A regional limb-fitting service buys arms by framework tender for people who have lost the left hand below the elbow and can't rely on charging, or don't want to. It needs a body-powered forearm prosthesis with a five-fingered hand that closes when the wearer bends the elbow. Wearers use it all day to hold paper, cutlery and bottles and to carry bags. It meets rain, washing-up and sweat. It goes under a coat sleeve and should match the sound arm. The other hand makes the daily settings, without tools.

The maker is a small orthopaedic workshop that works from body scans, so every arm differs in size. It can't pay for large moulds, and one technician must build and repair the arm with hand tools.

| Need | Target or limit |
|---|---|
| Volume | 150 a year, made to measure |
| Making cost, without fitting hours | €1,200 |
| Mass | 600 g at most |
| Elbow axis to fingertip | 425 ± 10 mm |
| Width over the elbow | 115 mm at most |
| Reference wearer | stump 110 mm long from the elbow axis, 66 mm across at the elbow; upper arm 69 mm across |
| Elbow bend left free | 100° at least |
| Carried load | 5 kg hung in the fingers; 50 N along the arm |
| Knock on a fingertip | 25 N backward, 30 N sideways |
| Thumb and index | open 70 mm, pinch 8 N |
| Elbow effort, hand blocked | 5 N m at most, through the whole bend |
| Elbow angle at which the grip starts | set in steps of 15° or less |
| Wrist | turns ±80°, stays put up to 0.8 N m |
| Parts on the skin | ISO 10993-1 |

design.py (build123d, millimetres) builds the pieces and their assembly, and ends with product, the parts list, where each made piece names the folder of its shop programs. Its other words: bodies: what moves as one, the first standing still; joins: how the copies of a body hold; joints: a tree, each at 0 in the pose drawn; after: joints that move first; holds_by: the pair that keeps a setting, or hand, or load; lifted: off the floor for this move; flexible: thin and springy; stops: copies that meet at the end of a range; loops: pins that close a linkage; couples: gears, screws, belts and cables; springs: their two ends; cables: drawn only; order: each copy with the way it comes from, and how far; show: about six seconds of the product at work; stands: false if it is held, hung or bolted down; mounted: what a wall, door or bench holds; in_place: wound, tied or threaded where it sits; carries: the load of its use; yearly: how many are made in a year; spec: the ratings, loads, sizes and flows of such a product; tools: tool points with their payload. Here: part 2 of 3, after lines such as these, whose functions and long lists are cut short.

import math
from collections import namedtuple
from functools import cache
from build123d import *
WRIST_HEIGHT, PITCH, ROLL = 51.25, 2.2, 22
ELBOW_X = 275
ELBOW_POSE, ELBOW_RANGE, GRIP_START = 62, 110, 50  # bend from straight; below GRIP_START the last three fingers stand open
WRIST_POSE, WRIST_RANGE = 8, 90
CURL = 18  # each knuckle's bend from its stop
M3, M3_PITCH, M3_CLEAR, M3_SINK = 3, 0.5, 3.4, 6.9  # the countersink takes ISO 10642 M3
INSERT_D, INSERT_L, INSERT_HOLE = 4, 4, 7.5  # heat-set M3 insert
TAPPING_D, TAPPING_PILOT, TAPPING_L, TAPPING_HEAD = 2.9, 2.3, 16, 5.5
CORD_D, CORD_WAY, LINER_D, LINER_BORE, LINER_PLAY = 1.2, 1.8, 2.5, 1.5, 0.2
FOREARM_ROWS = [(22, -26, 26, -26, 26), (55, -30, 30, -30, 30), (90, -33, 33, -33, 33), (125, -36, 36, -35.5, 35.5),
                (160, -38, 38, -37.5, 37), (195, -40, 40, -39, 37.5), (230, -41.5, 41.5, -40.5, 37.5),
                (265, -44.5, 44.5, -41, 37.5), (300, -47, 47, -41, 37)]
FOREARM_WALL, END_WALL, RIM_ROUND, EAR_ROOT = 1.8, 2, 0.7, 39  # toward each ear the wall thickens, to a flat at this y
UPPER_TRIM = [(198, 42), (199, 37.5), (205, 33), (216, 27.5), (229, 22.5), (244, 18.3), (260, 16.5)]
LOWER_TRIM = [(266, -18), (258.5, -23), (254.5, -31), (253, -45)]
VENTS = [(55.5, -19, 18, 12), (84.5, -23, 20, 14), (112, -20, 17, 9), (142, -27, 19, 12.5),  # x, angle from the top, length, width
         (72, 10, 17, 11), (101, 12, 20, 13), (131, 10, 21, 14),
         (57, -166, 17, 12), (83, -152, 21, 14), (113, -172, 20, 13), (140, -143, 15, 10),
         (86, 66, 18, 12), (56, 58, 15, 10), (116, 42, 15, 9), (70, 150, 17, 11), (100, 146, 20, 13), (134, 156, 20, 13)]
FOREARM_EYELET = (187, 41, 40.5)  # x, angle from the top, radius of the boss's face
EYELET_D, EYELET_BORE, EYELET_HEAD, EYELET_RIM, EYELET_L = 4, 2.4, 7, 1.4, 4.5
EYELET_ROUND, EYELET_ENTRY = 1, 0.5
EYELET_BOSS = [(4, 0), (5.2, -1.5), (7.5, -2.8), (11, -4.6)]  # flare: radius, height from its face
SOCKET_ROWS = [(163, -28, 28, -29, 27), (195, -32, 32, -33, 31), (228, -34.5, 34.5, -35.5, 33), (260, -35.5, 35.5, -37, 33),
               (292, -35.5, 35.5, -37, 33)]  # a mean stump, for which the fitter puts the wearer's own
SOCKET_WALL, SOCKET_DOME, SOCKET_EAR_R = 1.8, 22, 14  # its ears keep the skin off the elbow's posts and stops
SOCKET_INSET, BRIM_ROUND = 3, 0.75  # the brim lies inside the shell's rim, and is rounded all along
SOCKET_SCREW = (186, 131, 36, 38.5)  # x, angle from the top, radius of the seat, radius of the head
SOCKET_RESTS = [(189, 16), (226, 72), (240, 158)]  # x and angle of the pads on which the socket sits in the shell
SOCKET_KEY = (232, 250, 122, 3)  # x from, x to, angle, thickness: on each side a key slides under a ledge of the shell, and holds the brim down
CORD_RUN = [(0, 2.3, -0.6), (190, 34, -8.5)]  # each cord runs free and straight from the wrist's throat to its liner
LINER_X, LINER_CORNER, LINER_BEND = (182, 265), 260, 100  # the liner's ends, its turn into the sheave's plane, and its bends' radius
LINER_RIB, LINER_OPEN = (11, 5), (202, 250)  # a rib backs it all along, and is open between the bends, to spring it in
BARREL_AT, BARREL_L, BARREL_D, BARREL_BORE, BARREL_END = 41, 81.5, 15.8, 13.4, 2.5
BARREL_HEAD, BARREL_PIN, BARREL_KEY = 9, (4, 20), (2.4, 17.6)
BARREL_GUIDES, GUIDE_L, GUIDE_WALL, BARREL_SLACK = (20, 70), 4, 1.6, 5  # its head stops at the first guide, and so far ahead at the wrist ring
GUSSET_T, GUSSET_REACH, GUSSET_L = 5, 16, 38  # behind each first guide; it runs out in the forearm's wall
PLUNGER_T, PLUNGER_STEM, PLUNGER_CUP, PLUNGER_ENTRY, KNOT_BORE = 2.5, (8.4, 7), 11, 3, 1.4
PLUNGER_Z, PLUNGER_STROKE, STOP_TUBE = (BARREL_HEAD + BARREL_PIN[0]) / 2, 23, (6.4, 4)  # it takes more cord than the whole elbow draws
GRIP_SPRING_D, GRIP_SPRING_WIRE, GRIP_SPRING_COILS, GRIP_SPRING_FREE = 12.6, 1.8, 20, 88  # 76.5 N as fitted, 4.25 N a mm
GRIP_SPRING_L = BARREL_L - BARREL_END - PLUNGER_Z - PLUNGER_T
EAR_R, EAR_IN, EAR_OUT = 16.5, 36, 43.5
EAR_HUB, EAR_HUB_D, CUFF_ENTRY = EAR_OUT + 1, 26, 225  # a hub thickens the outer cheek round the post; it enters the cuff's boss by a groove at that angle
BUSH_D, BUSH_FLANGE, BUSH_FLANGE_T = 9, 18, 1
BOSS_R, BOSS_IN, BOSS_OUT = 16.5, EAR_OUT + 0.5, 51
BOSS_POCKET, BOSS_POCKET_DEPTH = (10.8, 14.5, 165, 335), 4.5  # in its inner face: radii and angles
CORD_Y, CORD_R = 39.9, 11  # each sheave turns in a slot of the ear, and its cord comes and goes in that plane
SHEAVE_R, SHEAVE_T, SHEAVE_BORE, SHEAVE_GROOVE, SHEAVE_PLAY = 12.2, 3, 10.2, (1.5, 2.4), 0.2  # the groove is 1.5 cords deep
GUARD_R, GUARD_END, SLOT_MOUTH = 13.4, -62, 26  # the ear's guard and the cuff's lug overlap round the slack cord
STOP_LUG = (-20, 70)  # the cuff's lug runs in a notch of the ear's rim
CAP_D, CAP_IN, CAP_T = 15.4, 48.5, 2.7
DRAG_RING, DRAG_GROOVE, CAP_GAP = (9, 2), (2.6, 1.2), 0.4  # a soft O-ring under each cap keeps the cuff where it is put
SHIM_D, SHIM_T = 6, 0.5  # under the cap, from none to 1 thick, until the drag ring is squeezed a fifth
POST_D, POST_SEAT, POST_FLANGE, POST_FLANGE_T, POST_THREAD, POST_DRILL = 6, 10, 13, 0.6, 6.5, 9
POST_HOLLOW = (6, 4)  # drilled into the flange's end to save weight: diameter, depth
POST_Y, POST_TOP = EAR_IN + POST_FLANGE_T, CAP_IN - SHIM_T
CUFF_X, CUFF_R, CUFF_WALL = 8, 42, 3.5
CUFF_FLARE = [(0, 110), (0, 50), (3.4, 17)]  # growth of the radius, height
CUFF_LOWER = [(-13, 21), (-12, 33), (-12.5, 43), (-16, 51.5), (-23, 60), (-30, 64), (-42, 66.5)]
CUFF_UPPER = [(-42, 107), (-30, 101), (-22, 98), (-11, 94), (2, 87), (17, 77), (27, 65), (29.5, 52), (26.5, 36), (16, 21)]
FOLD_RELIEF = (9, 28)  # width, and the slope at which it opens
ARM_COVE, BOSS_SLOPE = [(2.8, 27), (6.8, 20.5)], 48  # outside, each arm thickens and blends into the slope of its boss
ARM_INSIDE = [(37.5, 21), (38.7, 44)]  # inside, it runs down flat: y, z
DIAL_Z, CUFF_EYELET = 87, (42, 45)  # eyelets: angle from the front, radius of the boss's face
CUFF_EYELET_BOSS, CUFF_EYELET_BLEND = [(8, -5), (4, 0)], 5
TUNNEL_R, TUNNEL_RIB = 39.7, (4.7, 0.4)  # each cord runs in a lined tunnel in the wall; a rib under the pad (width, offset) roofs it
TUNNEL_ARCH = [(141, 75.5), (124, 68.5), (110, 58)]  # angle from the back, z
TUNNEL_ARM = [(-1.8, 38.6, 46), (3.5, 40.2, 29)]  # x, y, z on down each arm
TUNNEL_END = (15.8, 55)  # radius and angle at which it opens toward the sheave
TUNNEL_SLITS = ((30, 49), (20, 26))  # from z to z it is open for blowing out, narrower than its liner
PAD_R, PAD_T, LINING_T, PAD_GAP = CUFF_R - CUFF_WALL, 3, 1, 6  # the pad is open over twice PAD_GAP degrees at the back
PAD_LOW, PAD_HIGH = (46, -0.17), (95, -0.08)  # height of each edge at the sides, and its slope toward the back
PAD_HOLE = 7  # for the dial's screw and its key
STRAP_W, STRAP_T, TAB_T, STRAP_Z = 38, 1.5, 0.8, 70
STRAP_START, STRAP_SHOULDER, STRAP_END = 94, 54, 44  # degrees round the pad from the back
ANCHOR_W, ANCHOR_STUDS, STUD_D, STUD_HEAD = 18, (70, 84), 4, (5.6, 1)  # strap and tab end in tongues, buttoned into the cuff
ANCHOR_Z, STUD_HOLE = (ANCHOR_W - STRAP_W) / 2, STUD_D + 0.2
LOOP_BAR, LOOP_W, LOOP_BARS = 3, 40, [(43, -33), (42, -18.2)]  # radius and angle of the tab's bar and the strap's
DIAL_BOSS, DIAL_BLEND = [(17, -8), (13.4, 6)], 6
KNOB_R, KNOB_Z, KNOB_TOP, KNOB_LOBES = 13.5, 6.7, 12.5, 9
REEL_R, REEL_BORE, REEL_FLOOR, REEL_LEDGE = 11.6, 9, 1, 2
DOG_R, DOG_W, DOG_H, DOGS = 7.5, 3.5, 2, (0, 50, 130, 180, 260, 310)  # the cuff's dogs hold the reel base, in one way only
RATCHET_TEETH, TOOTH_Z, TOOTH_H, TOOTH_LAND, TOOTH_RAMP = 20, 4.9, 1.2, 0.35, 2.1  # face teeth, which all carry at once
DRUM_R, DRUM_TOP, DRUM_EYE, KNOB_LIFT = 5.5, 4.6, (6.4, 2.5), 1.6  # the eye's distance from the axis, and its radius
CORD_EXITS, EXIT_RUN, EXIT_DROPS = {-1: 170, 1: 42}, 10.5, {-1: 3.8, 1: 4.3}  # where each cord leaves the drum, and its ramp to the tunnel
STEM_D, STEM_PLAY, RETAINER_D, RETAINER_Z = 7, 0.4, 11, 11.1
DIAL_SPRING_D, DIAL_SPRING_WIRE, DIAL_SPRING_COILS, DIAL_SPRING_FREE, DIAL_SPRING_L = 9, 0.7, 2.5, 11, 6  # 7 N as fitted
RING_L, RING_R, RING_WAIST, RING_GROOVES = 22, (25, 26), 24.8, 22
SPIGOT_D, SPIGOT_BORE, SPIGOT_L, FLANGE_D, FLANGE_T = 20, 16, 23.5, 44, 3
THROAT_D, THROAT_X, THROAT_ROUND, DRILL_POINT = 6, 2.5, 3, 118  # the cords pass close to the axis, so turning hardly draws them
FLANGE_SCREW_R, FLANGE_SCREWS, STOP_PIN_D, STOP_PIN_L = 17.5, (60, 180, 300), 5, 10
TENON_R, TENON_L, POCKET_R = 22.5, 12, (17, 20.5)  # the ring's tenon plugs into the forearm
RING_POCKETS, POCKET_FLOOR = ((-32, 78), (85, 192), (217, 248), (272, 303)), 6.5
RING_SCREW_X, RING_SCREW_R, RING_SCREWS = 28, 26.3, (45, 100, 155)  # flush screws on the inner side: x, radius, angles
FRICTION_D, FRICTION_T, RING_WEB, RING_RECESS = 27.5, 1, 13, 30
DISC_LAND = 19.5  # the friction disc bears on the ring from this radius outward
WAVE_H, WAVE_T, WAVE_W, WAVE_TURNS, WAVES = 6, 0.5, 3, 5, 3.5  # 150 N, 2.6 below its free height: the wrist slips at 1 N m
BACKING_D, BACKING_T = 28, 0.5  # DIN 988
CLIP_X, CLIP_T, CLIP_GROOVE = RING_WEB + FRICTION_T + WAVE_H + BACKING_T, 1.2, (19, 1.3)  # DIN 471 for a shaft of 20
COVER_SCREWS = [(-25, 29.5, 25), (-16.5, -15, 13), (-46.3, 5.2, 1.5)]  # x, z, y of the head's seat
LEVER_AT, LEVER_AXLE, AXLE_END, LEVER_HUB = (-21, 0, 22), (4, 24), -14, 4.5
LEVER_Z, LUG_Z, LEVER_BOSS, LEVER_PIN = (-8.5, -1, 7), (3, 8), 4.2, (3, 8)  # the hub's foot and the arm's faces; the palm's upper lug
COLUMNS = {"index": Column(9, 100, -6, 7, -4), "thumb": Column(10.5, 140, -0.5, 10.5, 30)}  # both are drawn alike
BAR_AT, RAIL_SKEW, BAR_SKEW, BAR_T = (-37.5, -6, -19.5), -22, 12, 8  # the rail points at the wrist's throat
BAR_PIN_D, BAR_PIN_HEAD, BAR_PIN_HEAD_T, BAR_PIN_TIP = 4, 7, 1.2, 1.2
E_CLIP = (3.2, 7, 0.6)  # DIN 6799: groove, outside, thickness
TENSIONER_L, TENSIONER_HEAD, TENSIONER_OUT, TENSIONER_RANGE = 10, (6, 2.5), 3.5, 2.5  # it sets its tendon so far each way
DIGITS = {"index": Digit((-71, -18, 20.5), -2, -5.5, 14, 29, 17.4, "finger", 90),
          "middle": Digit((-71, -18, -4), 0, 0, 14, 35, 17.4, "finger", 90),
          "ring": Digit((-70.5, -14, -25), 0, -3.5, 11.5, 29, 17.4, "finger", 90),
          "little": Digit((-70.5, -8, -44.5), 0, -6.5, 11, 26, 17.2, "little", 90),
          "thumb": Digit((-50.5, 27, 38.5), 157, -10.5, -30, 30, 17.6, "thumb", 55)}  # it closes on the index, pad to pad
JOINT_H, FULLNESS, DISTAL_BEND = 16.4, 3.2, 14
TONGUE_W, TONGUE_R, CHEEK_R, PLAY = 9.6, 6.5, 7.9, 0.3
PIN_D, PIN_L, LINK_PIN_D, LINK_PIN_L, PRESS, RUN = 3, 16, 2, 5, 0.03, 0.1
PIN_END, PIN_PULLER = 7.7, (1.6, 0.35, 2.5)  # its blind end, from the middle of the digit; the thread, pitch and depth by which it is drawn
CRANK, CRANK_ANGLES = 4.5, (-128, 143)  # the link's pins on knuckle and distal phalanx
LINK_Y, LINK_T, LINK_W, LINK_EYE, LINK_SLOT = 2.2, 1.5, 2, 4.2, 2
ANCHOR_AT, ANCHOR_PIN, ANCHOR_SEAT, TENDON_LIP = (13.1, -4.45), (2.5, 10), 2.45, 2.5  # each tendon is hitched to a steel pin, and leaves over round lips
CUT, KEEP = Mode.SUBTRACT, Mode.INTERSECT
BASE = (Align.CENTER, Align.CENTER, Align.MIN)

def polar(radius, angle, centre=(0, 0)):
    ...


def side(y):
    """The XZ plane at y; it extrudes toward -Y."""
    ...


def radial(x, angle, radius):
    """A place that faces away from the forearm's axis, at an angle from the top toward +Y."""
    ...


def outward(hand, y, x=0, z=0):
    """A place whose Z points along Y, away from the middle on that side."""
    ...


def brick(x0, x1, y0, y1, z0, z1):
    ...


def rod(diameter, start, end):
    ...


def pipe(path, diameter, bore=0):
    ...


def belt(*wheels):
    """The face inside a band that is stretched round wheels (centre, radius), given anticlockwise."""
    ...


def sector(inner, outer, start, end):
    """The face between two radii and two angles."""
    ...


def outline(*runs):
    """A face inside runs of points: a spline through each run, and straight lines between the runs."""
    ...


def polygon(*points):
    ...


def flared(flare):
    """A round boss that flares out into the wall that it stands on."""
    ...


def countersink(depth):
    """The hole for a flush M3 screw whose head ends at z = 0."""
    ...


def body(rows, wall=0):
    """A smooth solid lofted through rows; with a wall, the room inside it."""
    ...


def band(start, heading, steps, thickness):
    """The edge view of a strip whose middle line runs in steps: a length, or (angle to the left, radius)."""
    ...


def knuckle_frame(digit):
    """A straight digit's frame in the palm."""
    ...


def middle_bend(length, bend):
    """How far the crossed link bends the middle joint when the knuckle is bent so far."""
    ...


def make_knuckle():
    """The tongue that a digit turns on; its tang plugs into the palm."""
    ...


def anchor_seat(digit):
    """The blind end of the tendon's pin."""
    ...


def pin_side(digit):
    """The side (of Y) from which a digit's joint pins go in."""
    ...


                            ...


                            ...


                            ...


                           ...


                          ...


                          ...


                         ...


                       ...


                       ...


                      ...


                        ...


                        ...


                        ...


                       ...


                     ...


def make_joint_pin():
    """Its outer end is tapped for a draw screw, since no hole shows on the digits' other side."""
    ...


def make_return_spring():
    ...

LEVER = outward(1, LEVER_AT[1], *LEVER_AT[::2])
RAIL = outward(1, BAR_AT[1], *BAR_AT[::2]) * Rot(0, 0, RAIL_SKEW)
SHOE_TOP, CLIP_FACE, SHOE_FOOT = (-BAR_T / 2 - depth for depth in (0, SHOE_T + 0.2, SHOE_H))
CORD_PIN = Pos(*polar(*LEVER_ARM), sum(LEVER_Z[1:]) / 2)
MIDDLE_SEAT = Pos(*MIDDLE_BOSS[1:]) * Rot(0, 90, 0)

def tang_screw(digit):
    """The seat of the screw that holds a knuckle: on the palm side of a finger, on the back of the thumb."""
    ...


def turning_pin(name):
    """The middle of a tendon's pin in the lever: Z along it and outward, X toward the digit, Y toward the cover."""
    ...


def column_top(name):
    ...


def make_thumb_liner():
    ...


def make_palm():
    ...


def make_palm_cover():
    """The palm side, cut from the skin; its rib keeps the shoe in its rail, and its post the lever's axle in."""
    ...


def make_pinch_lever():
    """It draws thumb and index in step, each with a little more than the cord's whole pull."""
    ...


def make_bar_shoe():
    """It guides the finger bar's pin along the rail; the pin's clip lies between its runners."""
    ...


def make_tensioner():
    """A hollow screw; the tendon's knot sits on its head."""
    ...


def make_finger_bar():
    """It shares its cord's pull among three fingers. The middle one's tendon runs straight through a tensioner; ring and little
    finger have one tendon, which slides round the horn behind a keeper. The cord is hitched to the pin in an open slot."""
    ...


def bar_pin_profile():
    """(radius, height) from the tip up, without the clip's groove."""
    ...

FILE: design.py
def round_piece(profile):
    """A solid of revolution about Z inside a profile of (radius, height)."""
    with BuildPart() as piece:
        with BuildSketch(Plane.XZ):
            add(polygon((0, profile[0][1]), *profile, (0, profile[-1][1])))
        revolve(axis=Axis.Z)
    return piece.part


def make_bar_pin():
    with BuildPart() as pin:
        add(round_piece(bar_pin_profile()))
        add(Pos(0, 0, CLIP_FACE - E_CLIP[2]) * washer(BAR_PIN_HEAD, E_CLIP[0], E_CLIP[2] + 0.1), mode=CUT)
    return pin.part


# ======== Wrist. These pieces' Z is the arm's X, their X the arm's Z.

def spigot_profile():
    """(radius, height) from the flange's back to the tip, without the clip's groove."""
    flange, shaft = FLANGE_D / 2, (SPIGOT_D - RUN) / 2
    return [(flange - 0.4, -FLANGE_T), (flange, 0.4 - FLANGE_T), (flange, -0.3), (flange - 0.3, 0), (shaft, 0),
            (shaft, SPIGOT_L - 0.6), (shaft - 0.6, SPIGOT_L)]


def make_wrist_spigot():
    bore, throat = SPIGOT_BORE / 2, THROAT_D / 2
    cone = (bore - throat) / math.tan(math.radians(DRILL_POINT / 2))
    with BuildPart() as spigot:
        with BuildSketch(Plane.XZ) as half:
            add(polygon(*spigot_profile(), (bore, SPIGOT_L), (bore, THROAT_X + cone), (throat, THROAT_X), (throat, -FLANGE_T)))
            fillet(half.vertices().group_by(Axis.X)[0], THROAT_ROUND)
            with Locations((CLIP_GROOVE[0] / 2, CLIP_X + CLIP_T)):
                Rectangle(2, CLIP_GROOVE[1], align=(Align.MIN, Align.MAX), mode=CUT)
        revolve(axis=Axis.Z)
        with Locations([(*polar(FLANGE_SCREW_R, angle), -0.1) for angle in FLANGE_SCREWS]):
            add(countersink(FLANGE_T), mode=CUT)
        with Locations((FLANGE_SCREW_R, 0)):
            Hole((STOP_PIN_D - PRESS) / 2)
    return spigot.part


def make_wrist_ring():
    """The grooved band; it is the spigot's bearing, holds the friction stack, and plugs into the forearm."""
    (front, back), gap, bore, end = RING_R, 0.4, SPIGOT_D / 2, RING_L + TENON_L
    swing = WRIST_RANGE + math.degrees(math.asin(STOP_PIN_D / 2 / FLANGE_SCREW_R))
    waist = [(front, gap + 0.3), (RING_WAIST, RING_L / 2), (back, RING_L - 0.5)]
    with BuildPart() as ring:
        with BuildSketch(Plane.XZ):
            add(polygon((bore + 0.5, FRICTION_T + PLAY), (DISC_LAND, FRICTION_T + PLAY), (DISC_LAND, FRICTION_T), (FLANGE_D / 2 + PLAY, FRICTION_T),
                        (FLANGE_D / 2 + PLAY, gap), (front - 0.3, gap), waist[0], waist[-1], (back - 0.6, RING_L), (TENON_R, RING_L),
                        (TENON_R, end - 0.6), (TENON_R - 0.6, end), (RING_RECESS / 2 + 0.4, end), (RING_RECESS / 2, end - 0.4),
                        (RING_RECESS / 2, RING_WEB), (bore, RING_WEB), (bore, FRICTION_T + PLAY + 0.5)))
            add(outline(waist), mode=CUT)
        revolve(axis=Axis.Z)
        with BuildSketch(*(Plane.XZ.rotated((0, 0, 360 * (k + 0.5) / RING_GROOVES)) for k in range(RING_GROOVES))):
            add(outline([(front - 0.7, 0), (RING_WAIST - 0.7, RING_L / 2), (back - 0.7, RING_L)], [(back + 1, RING_L)], [(back + 1, 0)]))
        extrude(amount=0.35, both=True, mode=CUT)
        with BuildSketch():  # the stop pin's arc
            add(sector(FLANGE_SCREW_R - STOP_PIN_D / 2 - PLAY, FLANGE_SCREW_R + STOP_PIN_D / 2 + PLAY, -swing, swing))
        extrude(amount=4.5, mode=CUT)
        add([WRIST.inverse() * radial(RING_SCREW_X, angle, TENON_R) * rod(INSERT_D, (0, 0, 1), (0, 0, -6)) for angle in RING_SCREWS], mode=CUT)
        with BuildSketch(Plane.XY.offset(end)):  # pockets; one takes the forearm's key
            add([sector(*POCKET_R, *arc) for arc in RING_POCKETS])
        extrude(amount=POCKET_FLOOR - end, mode=CUT)
        with BuildSketch(Plane.XY.offset(POCKET_FLOOR)):  # they widen under the band
            add([sector(POCKET_R[0], TENON_R, *arc) for arc in RING_POCKETS])
        extrude(amount=RING_L - POCKET_FLOOR - 2.5, mode=CUT)
    return ring.part


def washer(outside, bore, thickness):
    with BuildPart() as disc:
        Cylinder(outside / 2, thickness, align=BASE)
        Hole(bore / 2)
    return disc.part


def make_friction_washer():
    return washer(FRICTION_D, SPIGOT_D + 0.4, FRICTION_T)


def make_friction_disc():
    """It covers the spigot's flange, and the stop pin turns it with the hand."""
    with BuildPart() as disc:
        add(washer(FLANGE_D, SPIGOT_D + 0.4, FRICTION_T))
        with Locations((FLANGE_SCREW_R, 0)):
            Hole(STOP_PIN_D / 2 + RUN)
    return disc.part


def make_wave_spring():
    pitch = (WAVE_H + 0.2) / (WAVE_TURNS + 1)
    rise, steps = (pitch - WAVE_T) / 2 - 0.01, 4
    with BuildPart() as spring:
        for half_wave in range(round(2 * WAVES * WAVE_TURNS)):
            for k in range(steps + 1):
                turns = (half_wave + k / steps) / 2 / WAVES
                with BuildSketch(Plane.XZ.rotated((0, 0, 360 * turns))):
                    with Locations(((SPIGOT_D + WAVE_W) / 2 + PLAY, pitch * (turns + 0.5) - 0.1 - rise * math.cos(2 * math.pi * WAVES * turns))):
                        Rectangle(WAVE_W, WAVE_T)
            loft()
    return spring.part


def make_retaining_ring():
    with BuildPart() as clip:
        with BuildSketch():
            with Locations((-0.5, 0)):
                Circle(11.7)
            with Locations((11.3, 2.6), (11.3, -2.6)):
                Circle(2)
                Circle(0.9, mode=CUT)
            Circle(CLIP_GROOVE[0] / 2, mode=CUT)
            Rectangle(15, 1.6, align=(Align.MIN, Align.CENTER), mode=CUT)
        extrude(amount=CLIP_T)
    return clip.part


# ======== Forearm

def trim(inset, ear):
    """The side view of what is cut away at the elbow."""
    upper, lower = ([(x - inset, z - math.copysign(inset, z)) for x, z in run] for run in (UPPER_TRIM, LOWER_TRIM))
    around = [polar(ear, angle, (ELBOW_X, 0)) for angle in range(90, -91, -45)]
    return outline([*upper, *around, *lower], [(ELBOW_X + 40, -45)], [(ELBOW_X + 40, 45)])


def cord_run(hand):
    """A cord's corners, from the wrist's throat to its sheave."""
    return [Vector(x, hand * y, z) for x, y, z in [*CORD_RUN, (LINER_CORNER, CORD_Y, -CORD_R), (ELBOW_X, CORD_Y, -CORD_R)]]


def cord_at(hand, x):
    corners = cord_run(hand)
    a, b = next(pair for pair in zip(corners, corners[1:]) if x <= pair[1].X)
    return a + (b - a) * (x - a.X) / (b.X - a.X)


def barrel_frame(hand):
    throat, corner = cord_run(hand)[:2]
    ahead = (corner - throat).normalized()
    return Plane(throat + ahead * BARREL_AT, x_dir=Vector(1, 0, 0).cross(ahead).cross(ahead), z_dir=ahead).location


def barrel_outline(play):
    with BuildSketch() as plan:
        Circle(BARREL_D / 2 + play)
        Rectangle(BARREL_KEY[0] + 2 * play, BARREL_KEY[1] + 2 * play)
    return plan.sketch


def key_blocks(below):
    """A radial block on each side, with lead-ins: the socket's keys (1) or the shell's ledges (-1)."""
    front, back, angle, thickness = SOCKET_KEY
    with BuildPart() as block:
        add(brick(front, back, -thickness / 2, thickness / 2, 0, 20))
        chamfer(block.edges().filter_by(Axis.Z), 0.8)
    return [radial(0, hand * angle, 25) * Pos(0, hand * below * (thickness / 2 + RUN)) * block.part for hand in (1, -1)]


def make_forearm_shell():
    floor = RING_L + TENON_L + PLAY
    notch = STOP_LUG[0] - 90, STOP_LUG[1] - 90 + ELBOW_RANGE
    with BuildPart() as rests:
        add([radial(x, hand * angle, 25) * rod(7, (0, 0, 0), (0, 0, 20)) for x, angle in SOCKET_RESTS for hand in (1, -1)])
        add(key_blocks(-1))
        add(body(SOCKET_ROWS, -RUN), mode=CUT)
    with BuildPart() as room:
        add(body(FOREARM_ROWS, FOREARM_WALL))
        add(brick(0, floor + END_WALL, -40, 40, -40, 40), mode=CUT)
        for hand in (1, -1):
            for point in (cord_at(hand, x) for x in (LINER_X[0] - 2, CORD_RUN[1][0], LINER_CORNER, LINER_X[1] + 3)):  # the liner's rib
                with BuildSketch(Plane.YZ.offset(point.X)):
                    with Locations((point.Y + hand * (LINER_RIB[0] - LINER_RIB[1]) / 2, point.Z)):
                        SlotOverall(*LINER_RIB)
            loft(ruled=True, mode=CUT)
            with BuildSketch(*(Plane(barrel_frame(hand)).offset(z) for z in BARREL_GUIDES)):  # the barrel's rings, on webs from the wall
                add(belt(((0, 0), BARREL_KEY[1] / 2 + GUIDE_WALL), ((24, 0), 3)))
                add(barrel_outline(PLAY), mode=CUT)
            extrude(amount=GUIDE_L, mode=CUT)
            with BuildSketch(barrel_frame(hand) * outward(-1, 0, z=BARREL_GUIDES[0] + GUIDE_L)):  # a gusset braces the ring at which the barrel stops
                add(polygon((BARREL_D / 2 + 2 * PLAY, 0), (GUSSET_REACH, 0), (GUSSET_REACH, GUSSET_L)))
            extrude(amount=GUSSET_T / 2, both=True, mode=CUT)
            add(radial(SOCKET_SCREW[0], hand * SOCKET_SCREW[1], SOCKET_SCREW[2]) * rod(11, (0, 0, 0), (0, 0, 5)), mode=CUT)
        add(rests.part, mode=CUT)
    with BuildPart() as roots:
        with BuildSketch(side(EAR_OUT), side(-EAR_ROOT)):
            add(belt(((ELBOW_X - 2, 0), EAR_R - 0.5), ((ELBOW_X - 28, 1), EAR_R - 3)))
        extrude(amount=EAR_OUT - EAR_ROOT)
        add(body(FOREARM_ROWS, FOREARM_WALL / 2), mode=KEEP)
    with BuildPart() as shell:
        add(body(FOREARM_ROWS))
        add([radial(FOREARM_EYELET[0], hand * FOREARM_EYELET[1], FOREARM_EYELET[2]) * flared(EYELET_BOSS) for hand in (1, -1)])
        add(room.part, mode=CUT)
        with BuildSketch(Plane.XZ):
            add(trim(0, EAR_R - PLAY))
        extrude(amount=60, both=True, mode=CUT)
        fillet(shell.faces().filter_by(GeomType.EXTRUSION).edges(), RIM_ROUND)
        add(roots.part)
        with BuildSketch(side(EAR_OUT), side(-EAR_IN)):  # ears
            with Locations((ELBOW_X, 0)):
                Circle(EAR_R)
        extrude(amount=EAR_OUT - EAR_IN)
        with BuildSketch(Plane.XZ):
            with Locations((ELBOW_X, 0)):
                add(sector(GUARD_R, EAR_R + 2, *notch))
                Circle((POST_SEAT - PRESS) / 2)
        extrude(amount=60, both=True, mode=CUT)
        with BuildSketch(side(CORD_Y), side(-CORD_Y)):  # the sheaves' slots
            with Locations(Pos(ELBOW_X, 0) * Rot(0, 0, SLOT_MOUTH) * Pos(EAR_R / 2, 0)):
                SlotCenterToCenter(EAR_R, 2 * (SHEAVE_R + PLAY))
            add(Pos(ELBOW_X, 0) * sector(CORD_R, GUARD_R + 1, GUARD_END, SLOT_MOUTH))
        extrude(amount=SHEAVE_T / 2 + SHEAVE_PLAY, both=True, mode=CUT)
        add(rod(POST_FLANGE + PLAY, (ELBOW_X, -POST_Y, 0), (ELBOW_X, POST_Y, 0)), mode=CUT)
        with BuildSketch(side(EAR_OUT + 8), side(-EAR_OUT)):  # seats of the cuff's bosses
            with Locations((ELBOW_X, 0)):
                Circle(BOSS_R + 2)
        extrude(amount=8, mode=CUT)
        add([outward(hand, EAR_OUT, ELBOW_X) * washer(EAR_HUB_D, POST_SEAT - PRESS, EAR_HUB - EAR_OUT) for hand in (1, -1)])
        for x, angle, length, width in VENTS:
            with BuildSketch(radial(x, angle, 20)):
                Ellipse(length / 2, width / 2)
            extrude(amount=25, mode=CUT)
        walls = [face for face in shell.faces().filter_by(GeomType.EXTRUSION) if face.center().X < SOCKET_ROWS[0][0]]
        skin = shell.faces().sort_by(SortBy.AREA)[-1]
        fillet([edge for face in walls for edge in face.edges() if edge in skin.edges()], RIM_ROUND)
        add(rod(2 * TENON_R + PLAY, (0, 0, 0), (floor, 0, 0)), mode=CUT)  # the wrist ring's socket, with its key and screws
        add(rod(2 * POCKET_R[0] + PLAY, (0, 0, 0), (floor + END_WALL, 0, 0)), mode=CUT)  # the barrels go in through its floor
        with BuildSketch(Plane(WRIST).offset(floor)):
            add(sector(POCKET_R[0] + 0.25, POCKET_R[1] - 0.25, RING_POCKETS[1][0] + 0.6, RING_POCKETS[1][1] - 0.6))
        extrude(amount=-4.5)
        add([radial(RING_SCREW_X, angle, RING_SCREW_R) * countersink(5) for angle in RING_SCREWS], mode=CUT)
        for hand in (1, -1):
            front, back = (cord_at(hand, x) for x in LINER_OPEN)
            with BuildSketch(Plane((front + back) / 2, x_dir=back - front, z_dir=(back - front).cross(Vector(0, 0, hand))).offset(-0.5)):
                Rectangle((back - front).length, LINER_D + 2 * LINER_PLAY)
            extrude(amount=LINER_RIB[1], mode=CUT)
            add(pipe(liner_way(hand), LINER_D + LINER_PLAY), mode=CUT)
            add([rod(CORD_WAY, cord_at(hand, a), cord_at(hand, b)) for a, b in ((LINER_X[0] - 3, LINER_X[0] + 1), (LINER_X[1] - 0.5, ELBOW_X))], mode=CUT)
            add(radial(SOCKET_SCREW[0], hand * SOCKET_SCREW[1], SOCKET_SCREW[3]) * countersink(5), mode=CUT)
            add(radial(FOREARM_EYELET[0], hand * FOREARM_EYELET[1], FOREARM_EYELET[2]) * rod(EYELET_D - PRESS, (0, 0, 1), (0, 0, -8)), mode=CUT)
    return shell.part


def make_inner_socket():
    """The cup for the stump. It sits on the shell's pads and under its ledges, and slides out between the elbow posts once its two screws are undone."""
    seats = [radial(SOCKET_SCREW[0], hand * SOCKET_SCREW[1], SOCKET_SCREW[2]) for hand in (1, -1)]
    with BuildPart() as stump:
        add(body([(x + SOCKET_WALL, *sizes) for x, *sizes in SOCKET_ROWS], SOCKET_WALL))
        fillet(stump.faces().sort_by(Axis.X)[0].edges(), SOCKET_DOME - SOCKET_WALL)
    with BuildPart() as keys:
        add(key_blocks(1))
        add(body(FOREARM_ROWS, FOREARM_WALL + PLAY), mode=KEEP)
    with BuildPart() as socket:
        add(body(SOCKET_ROWS))
        fillet(socket.faces().sort_by(Axis.X)[0].edges(), SOCKET_DOME)
        add([seat * rod(9, (0, 0, 0), (0, 0, -10)) for seat in seats])
        add(keys.part)
        add(stump.part, mode=CUT)
        with BuildSketch(Plane.XZ):
            add(trim(SOCKET_INSET, SOCKET_EAR_R))
        extrude(amount=60, both=True, mode=CUT)
        fillet(socket.faces().filter_by(GeomType.EXTRUSION).edges(), BRIM_ROUND)
        add([seat * rod(INSERT_D, (0, 0, 0), (0, 0, -INSERT_L - 0.5)) for seat in seats], mode=CUT)
        add(rod(5, (RING_L, 0, -1), (ELBOW_X, 0, -1)), mode=CUT)  # lets the air out as the stump goes in
    return socket.part


@cache
def liner_way(hand):
    """Straight but for two slight bends, which lie in the closed ends of its rib."""
    with BuildLine() as path:
        FilletPolyline(cord_at(hand, LINER_X[0]), *cord_run(hand)[1:3], cord_at(hand, LINER_X[1]), radius=LINER_BEND)
    return path.wire()


def liner(hand):
    return pipe(liner_way(hand), LINER_D, LINER_BORE)


def make_spring_barrel():
    """The elbow's cord is knotted in the plunger, and the hand's is hitched to the cross pin. Up to the spring's fitted force all
    moves as one; beyond it the plunger gives way, so that no bend of the elbow overloads the hand."""
    stop = PLUNGER_Z + PLUNGER_STEM[1] + PLUNGER_STROKE
    with BuildPart() as barrel:
        with BuildSketch():
            add(barrel_outline(0))
        extrude(amount=BARREL_L)
        chamfer(barrel.faces().sort_by(Axis.Z)[-1].edges(), 0.5)
        with BuildSketch():
            SlotOverall(BARREL_PIN[1] + 0.6, BARREL_D, rotation=90)
        extrude(amount=BARREL_HEAD)
        Cylinder(BARREL_BORE / 2, BARREL_L - BARREL_END, align=BASE, mode=CUT)
        chamfer(barrel.faces().sort_by(Axis.Z)[0].inner_wires().edges(), 0.3)
        with Locations((0, 0, stop)):
            Cylinder(STOP_TUBE[0] / 2, BARREL_L - stop, align=BASE)
        with Locations((0, 0, BARREL_L)):
            CounterSinkHole(STOP_TUBE[1] / 2, STOP_TUBE[0] / 2, counter_sink_angle=90)
        add(rod(BARREL_PIN[0] - PRESS, (0, -BARREL_D, BARREL_HEAD / 2), (0, BARREL_D, BARREL_HEAD / 2)), mode=CUT)
    return barrel.part


def plunger_profile():
    """(radius, height) from the flange's face to the stem's end."""
    flange, stem, end = BARREL_BORE / 2 - 0.2, PLUNGER_STEM[0] / 2, PLUNGER_STEM[1]
    return [(flange - 0.3, 0), (flange, 0.3), (flange, PLUNGER_T), (stem, PLUNGER_T), (stem, end - 0.5), (stem - 0.5, end)]


def make_spring_plunger():
    """The knot slips past the barrel's pin into its cup."""
    with BuildPart() as plunger:
        add(round_piece(plunger_profile()))
        for place, mouth in ((Rot(180, 0, 0), PLUNGER_CUP), (Pos(0, 0, PLUNGER_STEM[1]), PLUNGER_ENTRY)):
            with Locations(place):
                CounterSinkHole(KNOT_BORE / 2, mouth / 2, counter_sink_angle=90)
    return plunger.part


def make_grip_spring():
    return washer(GRIP_SPRING_D, GRIP_SPRING_D - 2 * GRIP_SPRING_WIRE, GRIP_SPRING_L)


def eyelet_profile():
    """(radius, height) of its outside, from the knurled shank's end up."""
    shank, head = EYELET_D / 2 + 0.01, EYELET_HEAD / 2
    return [(shank - 0.3, -EYELET_L), (shank, 0.5 - EYELET_L), (shank, 0), (head, 0), (head, EYELET_RIM)]


def make_eyelet():
    with BuildPart() as eyelet:
        add(round_piece(eyelet_profile()))
        fillet(eyelet.edges().filter_by(GeomType.CIRCLE).sort_by(Axis.Z)[-1], EYELET_ROUND)
        with Locations((0, 0, EYELET_RIM)):
            CounterSinkHole(EYELET_BORE / 2, EYELET_BORE / 2 + EYELET_ENTRY, counter_sink_angle=90)
    return eyelet.part


# ======== Elbow

def post_profile():
    """(radius, height) from the flange out: the seat, which both cheeks of the ear hold and the sheave turns on, then the journal."""
    seat, journal, step, end = POST_SEAT / 2 + 0.01, (POST_D - RUN) / 2, EAR_HUB - POST_Y - 0.1, POST_TOP - POST_Y
    return [(POST_FLANGE / 2 - 0.3, -POST_FLANGE_T), (POST_FLANGE / 2, 0.3 - POST_FLANGE_T), (POST_FLANGE / 2, 0), (seat, 0), (seat, step - 0.3),
            (seat - 0.3, step), (journal, step), (journal, end - 0.3), (journal - 0.3, end)]


def make_elbow_post():
    with BuildPart() as post:
        add(round_piece(post_profile()))
        with Locations((0, 0, POST_TOP - POST_Y)):
            Hole(M3 / 2, POST_THREAD)
            Hole((M3 - M3_PITCH) / 2, POST_DRILL - 0.75)
        with Locations(Pos(0, 0, -POST_FLANGE_T) * Rot(180, 0, 0)):
            Hole(POST_HOLLOW[0] / 2, POST_HOLLOW[1])
    return post.part


def bush_profile():
    """(radius, height) from the flange's face out."""
    flange, sleeve, end = BUSH_FLANGE / 2, (BUSH_D - RUN) / 2, POST_TOP - EAR_HUB - 0.1
    return [(flange - 0.5, 0), (flange, 0.5), (flange, BUSH_FLANGE_T), (sleeve, BUSH_FLANGE_T), (sleeve, end - 0.3), (sleeve - 0.3, end)]


def make_elbow_bush():
    """The cuff's bearing on the post, and its thrust face on the ear."""
    with BuildPart() as bush:
        add(round_piece(bush_profile()))
        Hole(POST_D / 2)
    return bush.part


def make_cord_sheave():
    """An idler that the cord laps behind the pivot."""
    half = [(CORD_R - CORD_D / 2, SHEAVE_GROOVE[0] / 2), (SHEAVE_R, SHEAVE_GROOVE[1] / 2), (SHEAVE_R, SHEAVE_T / 2)]
    with BuildPart() as sheave:
        add(round_piece([*((r, -z) for r, z in half[::-1]), *half]))
        Hole(SHEAVE_BORE / 2)
    return sheave.part


def make_hinge_cap():
    with BuildPart() as cap:
        Cylinder(CAP_D / 2, CAP_T, align=BASE)
        fillet(cap.edges().sort_by(Axis.Z)[-1], 0.8)
        with Locations((0, 0, CAP_T)):
            CounterBoreHole(M3_CLEAR / 2 - 0.1, 3, 1.5)
        with BuildSketch():
            Circle((sum(DRAG_RING) + DRAG_GROOVE[0]) / 2)
            Circle((sum(DRAG_RING) - DRAG_GROOVE[0]) / 2, mode=CUT)
        extrude(amount=DRAG_GROOVE[1], mode=CUT)
    return cap.part


def make_drag_ring():
    with BuildPart() as ring:
        Torus(sum(DRAG_RING) / 2, DRAG_RING[1] / 2)
    return ring.part


# ======== Cuff

DIAL = Plane((CUFF_X - CUFF_R, 0, DIAL_Z), x_dir=(0, 0, 1), z_dir=(-1, 0, 0)).location


def cuff_eyelet(hand):
    angle, radius = 180 - hand * CUFF_EYELET[0], CUFF_EYELET[1]
    return Plane((*polar(radius, angle, (CUFF_X, 0)), DIAL_Z), x_dir=(0, 0, 1), z_dir=(*polar(1, angle), 0)).location

def upper_arm(radius, lower=CUFF_FLARE[2:]):
    """The round body that the cuff is cut from, flared toward the elbow."""
    top, *flare = [(radius + more, z) for more, z in CUFF_FLARE[:2] + lower]
    with BuildPart() as arm:
        with BuildSketch(Plane.XZ):
            with BuildLine():
                edge = Polyline(flare[-1], (0, flare[-1][1]), (0, top[1]), top, flare[0])
                for point in flare[1:]:
                    edge = TangentArc(edge @ 1, point, tangent=edge % 1)
            make_face()
        revolve(axis=Axis.Z)
    return Pos(CUFF_X, 0, 0) * arm.part


def reel_dogs(play):
    return [Rot(0, 0, angle) * brick(DOG_R - play, REEL_R + 1, -DOG_W / 2 - play, DOG_W / 2 + play, -REEL_FLOOR, DOG_H - REEL_FLOOR + play) for angle in DOGS]


def between_arms():
    """The room between the flat insides of the cuff's arms."""
    half = [(ARM_INSIDE[0][0], -30), *ARM_INSIDE, (CUFF_R, 120)]
    return Solid.extrude(Plane.YZ.offset(-60) * polygon(*half, *((-y, z) for y, z in half[::-1])), (120, 0, 0))


def exit_ramp(hand):
    """A cord's way in the dial: off the drum on a tangent, and down to the tunnel's mouth."""
    radius, level = DRUM_R + CORD_D / 2, REEL_LEDGE + CORD_D / 2
    return Edge.make_tangent_arc((radius, 0, level), (0, 1, 0), (radius, EXIT_RUN, level - EXIT_DROPS[hand])).rotate(Axis.Z, CORD_EXITS[hand])


SHEAVE_ENTRY = TUNNEL_END[1] - math.degrees(math.acos(CORD_R / TUNNEL_END[0]))


@cache
def tunnel_way(hand):
    """One sweep from the dial round the arch and down the arm; it ends on a tangent to the sheave."""
    ramp, plane = exit_ramp(hand).moved(DIAL), hand * CORD_Y
    end, onto = (Vector(x, plane, z) for x, z in (polar(*TUNNEL_END), polar(CORD_R, SHEAVE_ENTRY)))
    arch = [Vector(*polar(TUNNEL_R, hand * angle, (CUFF_X, 0)), z) for angle, z in TUNNEL_ARCH]
    arm = [Vector(x, hand * y, z) for x, y, z in TUNNEL_ARM]
    return Edge.make_spline([ramp @ 1, *arch, *arm, end], [ramp % 1, (onto - end).normalized()], scale=False)


def tunnel_share(hand, z):
    """How far along the tunnel that height lies."""
    return min((k / 200 for k in range(201)), key=lambda t: abs((tunnel_way(hand) @ t).Z - z))


def to_arm(point):
    """The way from a point of the cuff toward its axis."""
    return Vector(CUFF_X - point.X, -point.Y, 0).normalized()


def cuff_liner(hand):
    return pipe(tunnel_way(hand), LINER_D, LINER_BORE)


def anchor_studs(hand):
    """Places on the cuff's bore, about its axis and the strap's middle, that face the arm."""
    return [Plane((*polar(PAD_R, hand * angle), ANCHOR_Z), z_dir=(*polar(-1, hand * angle), 0)).location for angle in ANCHOR_STUDS]


def make_cuff():
    lean = math.tan(math.radians(ELBOW_RANGE - 90))
    with BuildPart() as bosses:
        with BuildSketch(Plane.XZ):
            Circle(BOSS_R)
            add(polygon(polar(BOSS_R, 169), (BOSS_R, 0), (BOSS_R, 32), polar(30, 79, polar(BOSS_R, 169))))
        extrude(amount=BOSS_OUT, both=True)
        root = CUFF_R + ARM_COVE[-1][0] + 0.2, ARM_COVE[-1][1]
        low, high = polar(-60, 90 + BOSS_SLOPE, root), polar(13, 90 + BOSS_SLOPE, root)
        add(Pos(CUFF_X, 0, 0) * round_piece([low, high]), mode=KEEP)
        fillet([e for e in bosses.edges() if abs(e.center().Y) > BOSS_IN], 2)
        add(between_arms(), mode=CUT)
    with BuildPart() as cuff:
        add(upper_arm(CUFF_R, ARM_COVE))
        add(DIAL * round_piece(DIAL_BOSS))
        fillet(cuff.edges(Select.NEW), DIAL_BLEND)
        add([cuff_eyelet(hand) * round_piece(CUFF_EYELET_BOSS) for hand in (1, -1)])
        fillet(cuff.edges(Select.NEW), CUFF_EYELET_BLEND)
        add(upper_arm(PAD_R) & between_arms(), mode=CUT)
        with BuildSketch(Plane.XZ):
            add(outline(CUFF_LOWER, CUFF_UPPER))
        extrude(amount=60, both=True, mode=KEEP)
        fillet([e for e in cuff.faces().filter_by(GeomType.EXTRUSION).edges() if e.center().Z > CUFF_LOWER[0][1] + 1], 1.2)
        add(bosses.part)
        for hand in (1, -1):  # reliefs that clear the fold of the elbow
            with BuildSketch(Plane((-22, hand * 50, 16.5), x_dir=(-1, -hand, 0), z_dir=(18, -hand * 18, 5))):
                with Locations(Rot(0, 0, -hand * FOLD_RELIEF[1]) * Pos(5, 0)):
                    SlotCenterToCenter(10, FOLD_RELIEF[0])
            extrude(amount=26, mode=CUT)
        with BuildSketch(Plane.XZ):  # room for the forearm's ears and rim, less the stop lugs
            Circle(EAR_R + 0.8)
            add(polygon((-20, 18 + 20 * lean), (-20, 0), (5, 0), (5, 18 - 5 * lean)))
            add(sector(GUARD_R + PLAY, EAR_R + 2, *STOP_LUG), mode=CUT)
        extrude(amount=BOSS_IN, both=True, mode=CUT)
        with BuildSketch(side(BOSS_IN), side(-EAR_IN - PLAY)):  # the lugs are as wide as the ears
            add(sector(GUARD_R + PLAY, BOSS_R - RUN, *STOP_LUG))
        extrude(amount=BOSS_IN - EAR_IN - PLAY)
        with BuildSketch(side(BOSS_IN + BOSS_POCKET_DEPTH), side(-BOSS_IN)):
            add(sector(*BOSS_POCKET))
        extrude(amount=BOSS_POCKET_DEPTH, mode=CUT)
        with BuildSketch(side(EAR_HUB + PLAY), side(-BOSS_IN)):  # the hubs' way in
            with Locations(Rot(0, 0, CUFF_ENTRY) * Pos(BOSS_R / 2, 0)):
                SlotCenterToCenter(BOSS_R, EAR_HUB_D + 2 * PLAY)
        extrude(amount=EAR_HUB + PLAY - BOSS_IN, mode=CUT)
        add([outward(hand, EAR_HUB) * rod(BUSH_FLANGE + 2 * PLAY, (0, 0, 0), (0, 0, BUSH_FLANGE_T)) for hand in (1, -1)], mode=CUT)
        with BuildSketch(side(BOSS_OUT), side(CAP_GAP - CAP_IN)):
            Circle(CAP_D / 2 + 0.7)
        extrude(amount=BOSS_OUT - CAP_IN + CAP_GAP, mode=CUT)
        add(rod(BUSH_D, (0, -BOSS_OUT, 0), (0, BOSS_OUT, 0)), mode=CUT)
        for hand, webbing_t in ((1, STRAP_T), (-1, 2 * TAB_T + RUN)):
            path, level = tunnel_way(hand), Pos(CUFF_X, 0, STRAP_Z)
            last = tunnel_share(hand, TUNNEL_SLITS[0][1] - 1.5)
            roofed = [path @ (0.035 + (last - 0.035) * k / 6) for k in range(7)]
            add(pipe(Edge.make_spline([point + to_arm(point) * TUNNEL_RIB[1] for point in roofed]), TUNNEL_RIB[0]))
            for ends in TUNNEL_SLITS:
                low, high = (path @ tunnel_share(hand, z) for z in ends)
                run = high - low
                with BuildSketch(Plane(low + run / 2, x_dir=run, z_dir=run.cross(to_arm(low)).cross(run))):
                    SlotCenterToCenter(run.length, CORD_WAY)
                extrude(amount=CUFF_WALL, mode=CUT)
            add([rod(LINER_D + 0.5, path @ 0 + (path % 0) * 0.5, path @ 0 - (path % 0) * 3),
                 rod(CORD_WAY, path @ 1 - (path % 1) * 0.5, path @ 1 + (path % 1) * 6)], mode=CUT)
            with BuildSketch(Plane(level).offset(ANCHOR_Z)):  # the seat and studs of the webbing's tongue
                add(sector(PAD_R - 1, PAD_R + webbing_t, *sorted((hand * STRAP_END, hand * (STRAP_START + 0.5)))))
            extrude(amount=ANCHOR_W / 2 + 0.5, both=True, mode=CUT)
            for stud in anchor_studs(hand):
                add([level * stud * rod(STUD_D, (0, 0, -2), (0, 0, 0.5)), level * stud * rod(STUD_HEAD[0], (0, 0, 0.1), (0, 0, 0.1 + STUD_HEAD[1]))])
        with BuildSketch(Plane(DIAL).offset(-REEL_FLOOR)):
            Circle(REEL_R + 0.15)
        extrude(amount=10, mode=CUT)
        add([DIAL * dog for dog in reel_dogs(0)])
        add(DIAL * Pos(0, 0, 0.1 - CUFF_WALL) * Rot(180, 0, 0) * countersink(CUFF_WALL), mode=CUT)
        for hand in (1, -1):
            add(cuff_eyelet(hand) * rod(EYELET_D - PRESS, (0, 0, 1), (0, 0, -9)), mode=CUT)
            add(pipe(tunnel_way(hand), LINER_D + LINER_PLAY), mode=CUT)
    return cuff.part


def wrap(radius, thickness):
    """A layer of the pad: a sheet rolled round the upper arm, open at the back."""
    with BuildPart() as layer:
        with BuildSketch():
            add(sector(radius - thickness, radius, PAD_GAP, 360 - PAD_GAP))
        extrude(amount=110)
        with BuildSketch(Plane.XZ):
            add(polygon(*((x, height + slope * x) for (height, slope), x in ((PAD_LOW, -50), (PAD_LOW, 50), (PAD_HIGH, 50), (PAD_HIGH, -50)))))
        extrude(amount=50, both=True, mode=KEEP)
        add(rod(PAD_HOLE, (0, 0, DIAL_Z), (-CUFF_R, 0, DIAL_Z)), mode=CUT)
    return layer.part


def make_cuff_pad(): return wrap(PAD_R, PAD_T)
def make_pad_lining(): return wrap(PAD_R - PAD_T, LINING_T)


def folded_way(thickness, bar, hand, end):
    """Start, heading and steps of webbing that runs from its seat in the cuff along the pad, round a bar of the loop, and back onto itself."""
    reach, angle, first, fold = bar[0], hand * bar[1], PAD_R + thickness / 2, (LOOP_BAR + thickness) / 2 + 0.05
    second = first + thickness + 0.05
    out, back = (math.degrees(math.acos(r / reach)) for r in (first + fold, second - fold))
    return polar(first, hand * STRAP_START), hand * (STRAP_START - 90), [
        (hand * (angle + out - STRAP_START), first), polar(reach, out)[1], (hand * (180 + back - out), fold), polar(reach, back)[1],
        (hand * (end - angle - back), second)]


def strap_way(): return folded_way(STRAP_T, LOOP_BARS[1], 1, STRAP_END)
def tab_way(): return folded_way(TAB_T, LOOP_BARS[0], -1, STRAP_START)  # doubled and sewn all along; both its ends are on the studs


def webbing(way, thickness, hand):
    with BuildPart() as strip:
        with BuildSketch():
            add(band(*way, thickness))
        extrude(amount=STRAP_W / 2, both=True)
        with BuildSketch(Plane.XY.offset(ANCHOR_Z + ANCHOR_W / 2)):
            add(sector(PAD_R - 1, CUFF_R, *sorted((hand * STRAP_SHOULDER, hand * (STRAP_START + 1)))))
        extrude(amount=STRAP_W, mode=CUT)
        add([stud * rod(STUD_HOLE, (0, 0, 1), (0, 0, -2)) for stud in anchor_studs(hand)], mode=CUT)
    return strip.part


def make_strap(): return webbing(strap_way(), STRAP_T, 1)
def make_loop_tab(): return webbing(tab_way(), TAB_T, -1)


def make_strap_loop():
    span = math.dist(*(polar(*bar) for bar in LOOP_BARS))
    with BuildPart() as loop:
        with BuildSketch(mode=Mode.PRIVATE) as middle:
            RectangleRounded(span, LOOP_W + LOOP_BAR, 2.4)
        path = middle.wire()
        with BuildSketch(Plane(path @ 0, z_dir=path % 0)):
            Circle(LOOP_BAR / 2)
        sweep(path=path)
    return loop.part


# ======== Dial: it clicks in clockwise, and is locked the other way. Pulled out, it turns both ways; its spring seats it again.

def face_teeth(outer):
    """Ratchet teeth that stand on z = 0, their upright flanks facing clockwise."""
    tooth = Plane.YZ.offset(REEL_BORE) * polygon((0, 0), (TOOTH_LAND + TOOTH_RAMP, 0), (TOOTH_LAND, TOOTH_H), (0, TOOTH_H))
    with BuildPart() as teeth:
        with PolarLocations(0, RATCHET_TEETH):
            add(Solid.extrude(tooth, (REEL_R, 0, 0)))
        Cylinder(outer, TOOTH_H, align=BASE, mode=KEEP)
    return teeth.part


def make_reel_base():
    with BuildPart() as base:
        with BuildSketch(Plane.XY.offset(-REEL_FLOOR)):
            Circle(REEL_R)
        extrude(amount=REEL_FLOOR + TOOTH_Z)
        add(reel_dogs(0.2), mode=CUT)
        add(Pos(0, 0, TOOTH_Z) * face_teeth(REEL_R - 0.1))
        add(round_piece([(DRUM_R + STEM_PLAY, 0), (DRUM_R + STEM_PLAY, REEL_LEDGE), (REEL_BORE - 0.1, REEL_LEDGE), (REEL_BORE - 0.1, TOOTH_Z)]), mode=CUT)
        for ramp in map(exit_ramp, CORD_EXITS):
            add(pipe(Wire([ramp, Edge.make_line(ramp @ 1, ramp @ 1 + (ramp % 1) * 2)]), CORD_WAY), mode=CUT)
        Hole(M3_CLEAR / 2)
    return base.part


def make_dial_knob():
    """Knob, ratchet crown and drum in one. Both cords are one length, doubled through the eye over the drum and wound on with a dead turn."""
    crown, flange, root = REEL_R - 0.2, REEL_BORE - 0.5, TOOTH_Z + TOOTH_H
    with BuildPart() as knob:
        with BuildSketch(Plane.XY.offset(KNOB_Z)) as plan:
            Circle(KNOB_R)
            with PolarLocations(KNOB_R + 2.3, KNOB_LOBES):
                Circle(3.4, mode=CUT)
            fillet(plan.vertices(), 2.5)
        extrude(amount=KNOB_TOP - KNOB_Z)
        fillet(knob.faces().sort_by(Axis.Z)[-1].edges(), 2)
        add(round_piece([(DRUM_R, 0.2), (DRUM_R, DRUM_TOP), (flange, DRUM_TOP), (flange, root), (crown, root), (crown, KNOB_Z)]))
        add(Pos(0, 0, root) * Rot(180, 0, 0) * face_teeth(crown - 0.1))
        with Locations((0, 0, KNOB_TOP)):
            CounterBoreHole((STEM_D + STEM_PLAY) / 2, (RETAINER_D + STEM_PLAY) / 2, KNOB_TOP - RETAINER_Z + KNOB_LIFT)
        add(rod(DIAL_SPRING_D + STEM_PLAY, (0, 0, RETAINER_Z - DIAL_SPRING_L), (0, 0, RETAINER_Z)), mode=CUT)
        add(pipe(Edge.make_circle(DRUM_EYE[1], Plane.YZ.offset(DRUM_EYE[0]).shift_origin((DRUM_EYE[0], 0, DRUM_TOP)), 0, 180), CORD_WAY), mode=CUT)
    return knob.part


def make_dial_spring():
    return washer(DIAL_SPRING_D, DIAL_SPRING_D - 2 * DIAL_SPRING_WIRE, DIAL_SPRING_L)


def make_dial_retainer():
    """The dial's axle; its head seats the spring and ends the knob's lift."""
    with BuildPart() as retainer:
        add(round_piece([(STEM_D / 2 - 0.3, 0), (STEM_D / 2, 0.3), (STEM_D / 2, RETAINER_Z), (RETAINER_D / 2, RETAINER_Z), (RETAINER_D / 2, KNOB_TOP)]))
        with Locations((0, 0, KNOB_TOP + 19.5)):
            Sphere(20, rotation=(90, 0, 0), mode=CUT)
        Cylinder(INSERT_D / 2, INSERT_HOLE, align=BASE, mode=CUT)
    return retainer.part


# ======== Standard parts

def socket_screw(head, length, key):
    with BuildPart() as screw:
        add(round_piece([(M3 / 2 - 0.3, -length), (M3 / 2, 0.3 - length), *head]))
        with BuildSketch(Plane.XY.offset(head[-1][1])):
            RegularPolygon(key / 2, 6, major_radius=False)
        extrude(amount=-1.1, mode=CUT)
    return screw.part


def button_screw(length): return socket_screw([(M3 / 2, 0), (2.85, 0), (2.85, 0.3), (2.3, 1.1), (1.3, 1.65)], length, 2)
def flush_screw(length): return socket_screw([(M3 / 2, -1.86), (3.35, 0)], length, 2)
def dowel_profile(d, length, edge): return [(d / 2 - edge, 0), (d / 2, edge), (d / 2, length - edge), (d / 2 - edge, length)]
def dowel(d, length, edge=None): return round_piece(dowel_profile(d, length, edge or d / 10))


def make_knuckle_screw():
    with BuildPart() as screw:
        add(round_piece([(0.3, -TAPPING_L), (TAPPING_D / 2, 2.3 - TAPPING_L), (TAPPING_D / 2, 0), (TAPPING_HEAD / 2, 0), (TAPPING_HEAD / 2, 1.4), (1.8, 2.4)]))
        with Locations((0, 0, 2.4)):
            Box(3, 0.7, 3, mode=CUT)
            Box(0.7, 3, 3, mode=CUT)
    return screw.part


def make_e_clip():
    groove, outside, thickness = E_CLIP
    with BuildPart() as clip:
        add(washer(outside, groove, thickness))
        add(brick(0, outside, -0.42 * groove, 0.42 * groove, 0, thickness), mode=CUT)
    return clip.part


def make_insert():
    with BuildPart() as insert:
        Cylinder(INSERT_D / 2, INSERT_L, align=(Align.CENTER, Align.CENTER, Align.MAX))
        Hole(M3 / 2)
    return insert.part


# ======== Places

ARM = Pos(0, 0, WRIST_HEIGHT) * Rot(0, PITCH, 0) * Rot(-ROLL, 0, 0)
HAND = ARM * Rot(WRIST_POSE, 0, 0)
ELBOW = ARM * Pos(ELBOW_X, 0, 0)
CUFF = ELBOW * Rot(0, 90 - ELBOW_POSE, 0)
WRIST = Plane((0, 0, 0), x_dir=(0, 0, 1), z_dir=(1, 0, 0)).location
PINCH, SHOE = HAND * LEVER, HAND * RAIL
FINGER_BAR = SHOE * Rot(0, 0, BAR_SKEW)
TENSIONER_SEATS = [*(PINCH * column_top(name) for name in COLUMNS), FINGER_BAR * MIDDLE_SEAT]
LEVER_PINS = [PINCH * place for place in (*map(turning_pin, COLUMNS), CORD_PIN)]
WRAP = CUFF * Pos(CUFF_X, 0, 0)
REEL = CUFF * DIAL
SIDES = (-1, 1)  # outer and inner side of the arm
BARRELS = [ARM * barrel_frame(hand) for hand in SIDES]
FLIP = Rot(180, 0, 0)


def loop_place():
    a, b = (Vector(*polar(*bar), STRAP_Z) for bar in LOOP_BARS)
    return Plane((a + b) / 2, x_dir=b - a, z_dir=(b - a).cross(Vector(0, 0, 1))).location


Places = namedtuple("Places", "knuckle proximal distal cap link spring pins link_pins screw anchor")


def digit_places(digit):
    knuckle = HAND * knuckle_frame(digit)
    first = knuckle * Rot(0, CURL, 0)
    joint, bend = first * Pos(digit.length, 0, 0), middle_bend(digit.length, CURL)
    second = joint * Rot(0, bend, 0)
    (ax, az), (bx, bz) = polar(CRANK, CRANK_ANGLES[0] + CURL), polar(CRANK, CRANK_ANGLES[1] - bend, (digit.length, 0))
    return Places(knuckle, first, second, second * Rot(0, DISTAL_BEND, 0),
                  first * Plane((ax, LINK_Y - LINK_T / 2, az), x_dir=(bx - ax, 0, bz - az), z_dir=(0, 1, 0)).location, joint,
                  [place * outward(pin_side(digit), -PIN_END) for place in (first, joint)],
                  [first * Pos(x, (TONGUE_W - LINK_PIN_L) / 2, z) * outward(hand, -LINK_PIN_L / 2) for hand, x, z in ((pin_side(digit), ax, az), (1, bx, bz))],
                  knuckle * tang_screw(digit), first * anchor_seat(digit))


PLACES = {name: digit_places(digit) for name, digit in DIGITS.items()}

if __name__ == "__main__":
    index, middle, ring, little, thumb = digits = list(PLACES.values())
    insert, eyelet, flush_8, button_6 = make_insert(), make_eyelet(), flush_screw(8), button_screw(6)
    flush_6, knuckle_screw, spring = flush_screw(6), make_knuckle_screw(), make_return_spring()
    joint_pin, link_pin, shim = make_joint_pin(), make_link_pin(), washer(SHIM_D, M3 + RUN, SHIM_T)
    post, bush, sheave = make_elbow_post(), make_elbow_bush(), make_cord_sheave()
    hinge_cap, drag_ring = make_hinge_cap(), make_drag_ring()
    barrel, plunger, grip_spring, tensioner = make_spring_barrel(), make_spring_plunger(), make_grip_spring(), make_tensioner()
    barrel_pin, lever_pin, anchor_pin = dowel(*BARREL_PIN), dowel(*LEVER_PIN), dowel(*ANCHOR_PIN)
    finger_proximal, finger_distal, finger_cap, finger_link = make_finger_proximal(), make_finger_distal(), make_finger_cap(), make_finger_link()
    socket_seats = [ARM * radial(SOCKET_SCREW[0], hand * SOCKET_SCREW[1], 0) for hand in SIDES]
    flange_seats = [HAND * WRIST * Pos(*polar(FLANGE_SCREW_R, angle)) for angle in FLANGE_SCREWS]
    ring_seats = [ARM * radial(RING_SCREW_X, angle, 0) for angle in RING_SCREWS]
    cover_seats = [HAND * outward(1, seat, x, z) for x, z, seat in COVER_SCREWS]
    assembly = Compound(children=[
        ARM * make_forearm_shell(),  # Forearm shell-1
        ARM * make_inner_socket(),  # Inner socket-1
        ARM * liner(-1),  # Outer liner-1
        ARM * liner(1),  # Inner liner-1
        *[place * barrel for place in BARRELS],  # Spring barrel
        *[place * Pos(0, 0, PLUNGER_Z + PLUNGER_T) * grip_spring for place in BARRELS],  # Grip spring
        *[place * Pos(0, 0, PLUNGER_Z) * plunger for place in BARRELS],  # Spring plunger
        *[place * outward(1, -BARREL_PIN[1] / 2, z=BARREL_HEAD / 2) * barrel_pin for place in BARRELS],  # Barrel pin
        *[seat * Pos(0, 0, SOCKET_SCREW[2]) * insert for seat in socket_seats],  # Insert
        *[seat * Pos(0, 0, SOCKET_SCREW[3]) * flush_6 for seat in socket_seats],  # Socket screw
        *[ARM * radial(FOREARM_EYELET[0], hand * FOREARM_EYELET[1], FOREARM_EYELET[2]) * eyelet for hand in SIDES],  # Eyelet
        ARM * WRIST * make_wrist_ring(),  # Wrist ring-1
        *[seat * Pos(0, 0, TENON_R - 0.1) * insert for seat in ring_seats],  # Insert
        HAND * WRIST * make_wrist_spigot(),  # Wrist spigot-1
        HAND * WRIST * Pos(FLANGE_SCREW_R, 0, 4 - STOP_PIN_L) * dowel(STOP_PIN_D, STOP_PIN_L),  # Stop pin-1
        HAND * WRIST * make_friction_disc(),  # Friction disc-1
        HAND * WRIST * Pos(0, 0, RING_WEB) * make_friction_washer(),  # Friction washer-1
        HAND * WRIST * Pos(0, 0, CLIP_X - BACKING_T) * washer(BACKING_D, SPIGOT_D + RUN, BACKING_T),  # Backing washer-1
        HAND * WRIST * Pos(0, 0, RING_WEB + FRICTION_T) * make_wave_spring(),  # Wave spring-1
        HAND * WRIST * Pos(0, 0, CLIP_X) * make_retaining_ring(),  # Retaining ring-1
        *[seat * Pos(0, 0, -FLANGE_T) * insert for seat in flange_seats],  # Insert
        *[seat * Pos(0, 0, -0.1) * flush_8 for seat in flange_seats],  # Flush screw
        HAND * make_palm(),  # Palm-1
        HAND * make_palm_cover(),  # Palm cover-1
        *[seat * Pos(0, 0, -2.5) * insert for seat in cover_seats],  # Insert
        *[seat * button_6 for seat in cover_seats],  # Button screw
        SHOE * make_bar_shoe(),  # Bar shoe-1
        SHOE * make_bar_pin(),  # Bar pin-1
        SHOE * Pos(0, 0, CLIP_FACE) * Rot(0, 180, 0) * make_e_clip(),  # Pin clip-1
        FINGER_BAR * make_finger_bar(),  # Finger bar-1
        PINCH * make_pinch_lever(),  # Pinch lever-1
        PINCH * Pos(0, 0, AXLE_END) * dowel(*LEVER_AXLE),  # Lever axle-1
        *[place * Pos(0, 0, -LEVER_PIN[1] / 2) * lever_pin for place in LEVER_PINS],  # Lever pin
        *[seat * Pos(0, 0, TENSIONER_OUT) * tensioner for seat in TENSIONER_SEATS],  # Tensioner
        HAND * make_thumb_liner(),  # Thumb liner-1
        *[digit.knuckle * make_knuckle() for digit in digits],  # Knuckle
        *[digit.screw * knuckle_screw for digit in digits],  # Knuckle screw
        *[digit.proximal * finger_proximal for digit in (index, ring)],  # Finger proximal
        middle.proximal * make_middle_proximal(),  # Middle proximal-1
        little.proximal * make_little_proximal(),  # Little proximal-1
        thumb.proximal * make_thumb_proximal(),  # Thumb proximal-1
        *[digit.distal * finger_distal for digit in (index, middle, ring)],  # Finger distal
        little.distal * make_little_distal(),  # Little distal-1
        thumb.distal * make_thumb_distal(),  # Thumb distal-1
        *[digit.cap * finger_cap for digit in (index, middle, ring)],  # Finger cap
        little.cap * make_little_cap(),  # Little cap-1
        thumb.cap * make_thumb_cap(),  # Thumb cap-1
        *[digit.link * finger_link for digit in (index, ring)],  # Finger link
        middle.link * make_middle_link(),  # Middle link-1
        little.link * make_little_link(),  # Little link-1
        thumb.link * make_thumb_link(),  # Thumb link-1
        *[digit.spring * spring for digit in digits],  # Return spring
        *[place * joint_pin for digit in digits for place in digit.pins],  # Joint pin
        *[place * link_pin for digit in digits for place in digit.link_pins],  # Link pin
        *[digit.anchor * anchor_pin for digit in digits],  # Anchor pin
        CUFF * make_cuff(),  # Cuff-1
        CUFF * cuff_liner(-1),  # Outer cuff liner-1
        CUFF * cuff_liner(1),  # Inner cuff liner-1
        *[ELBOW * outward(hand, POST_Y) * post for hand in SIDES],  # Elbow post
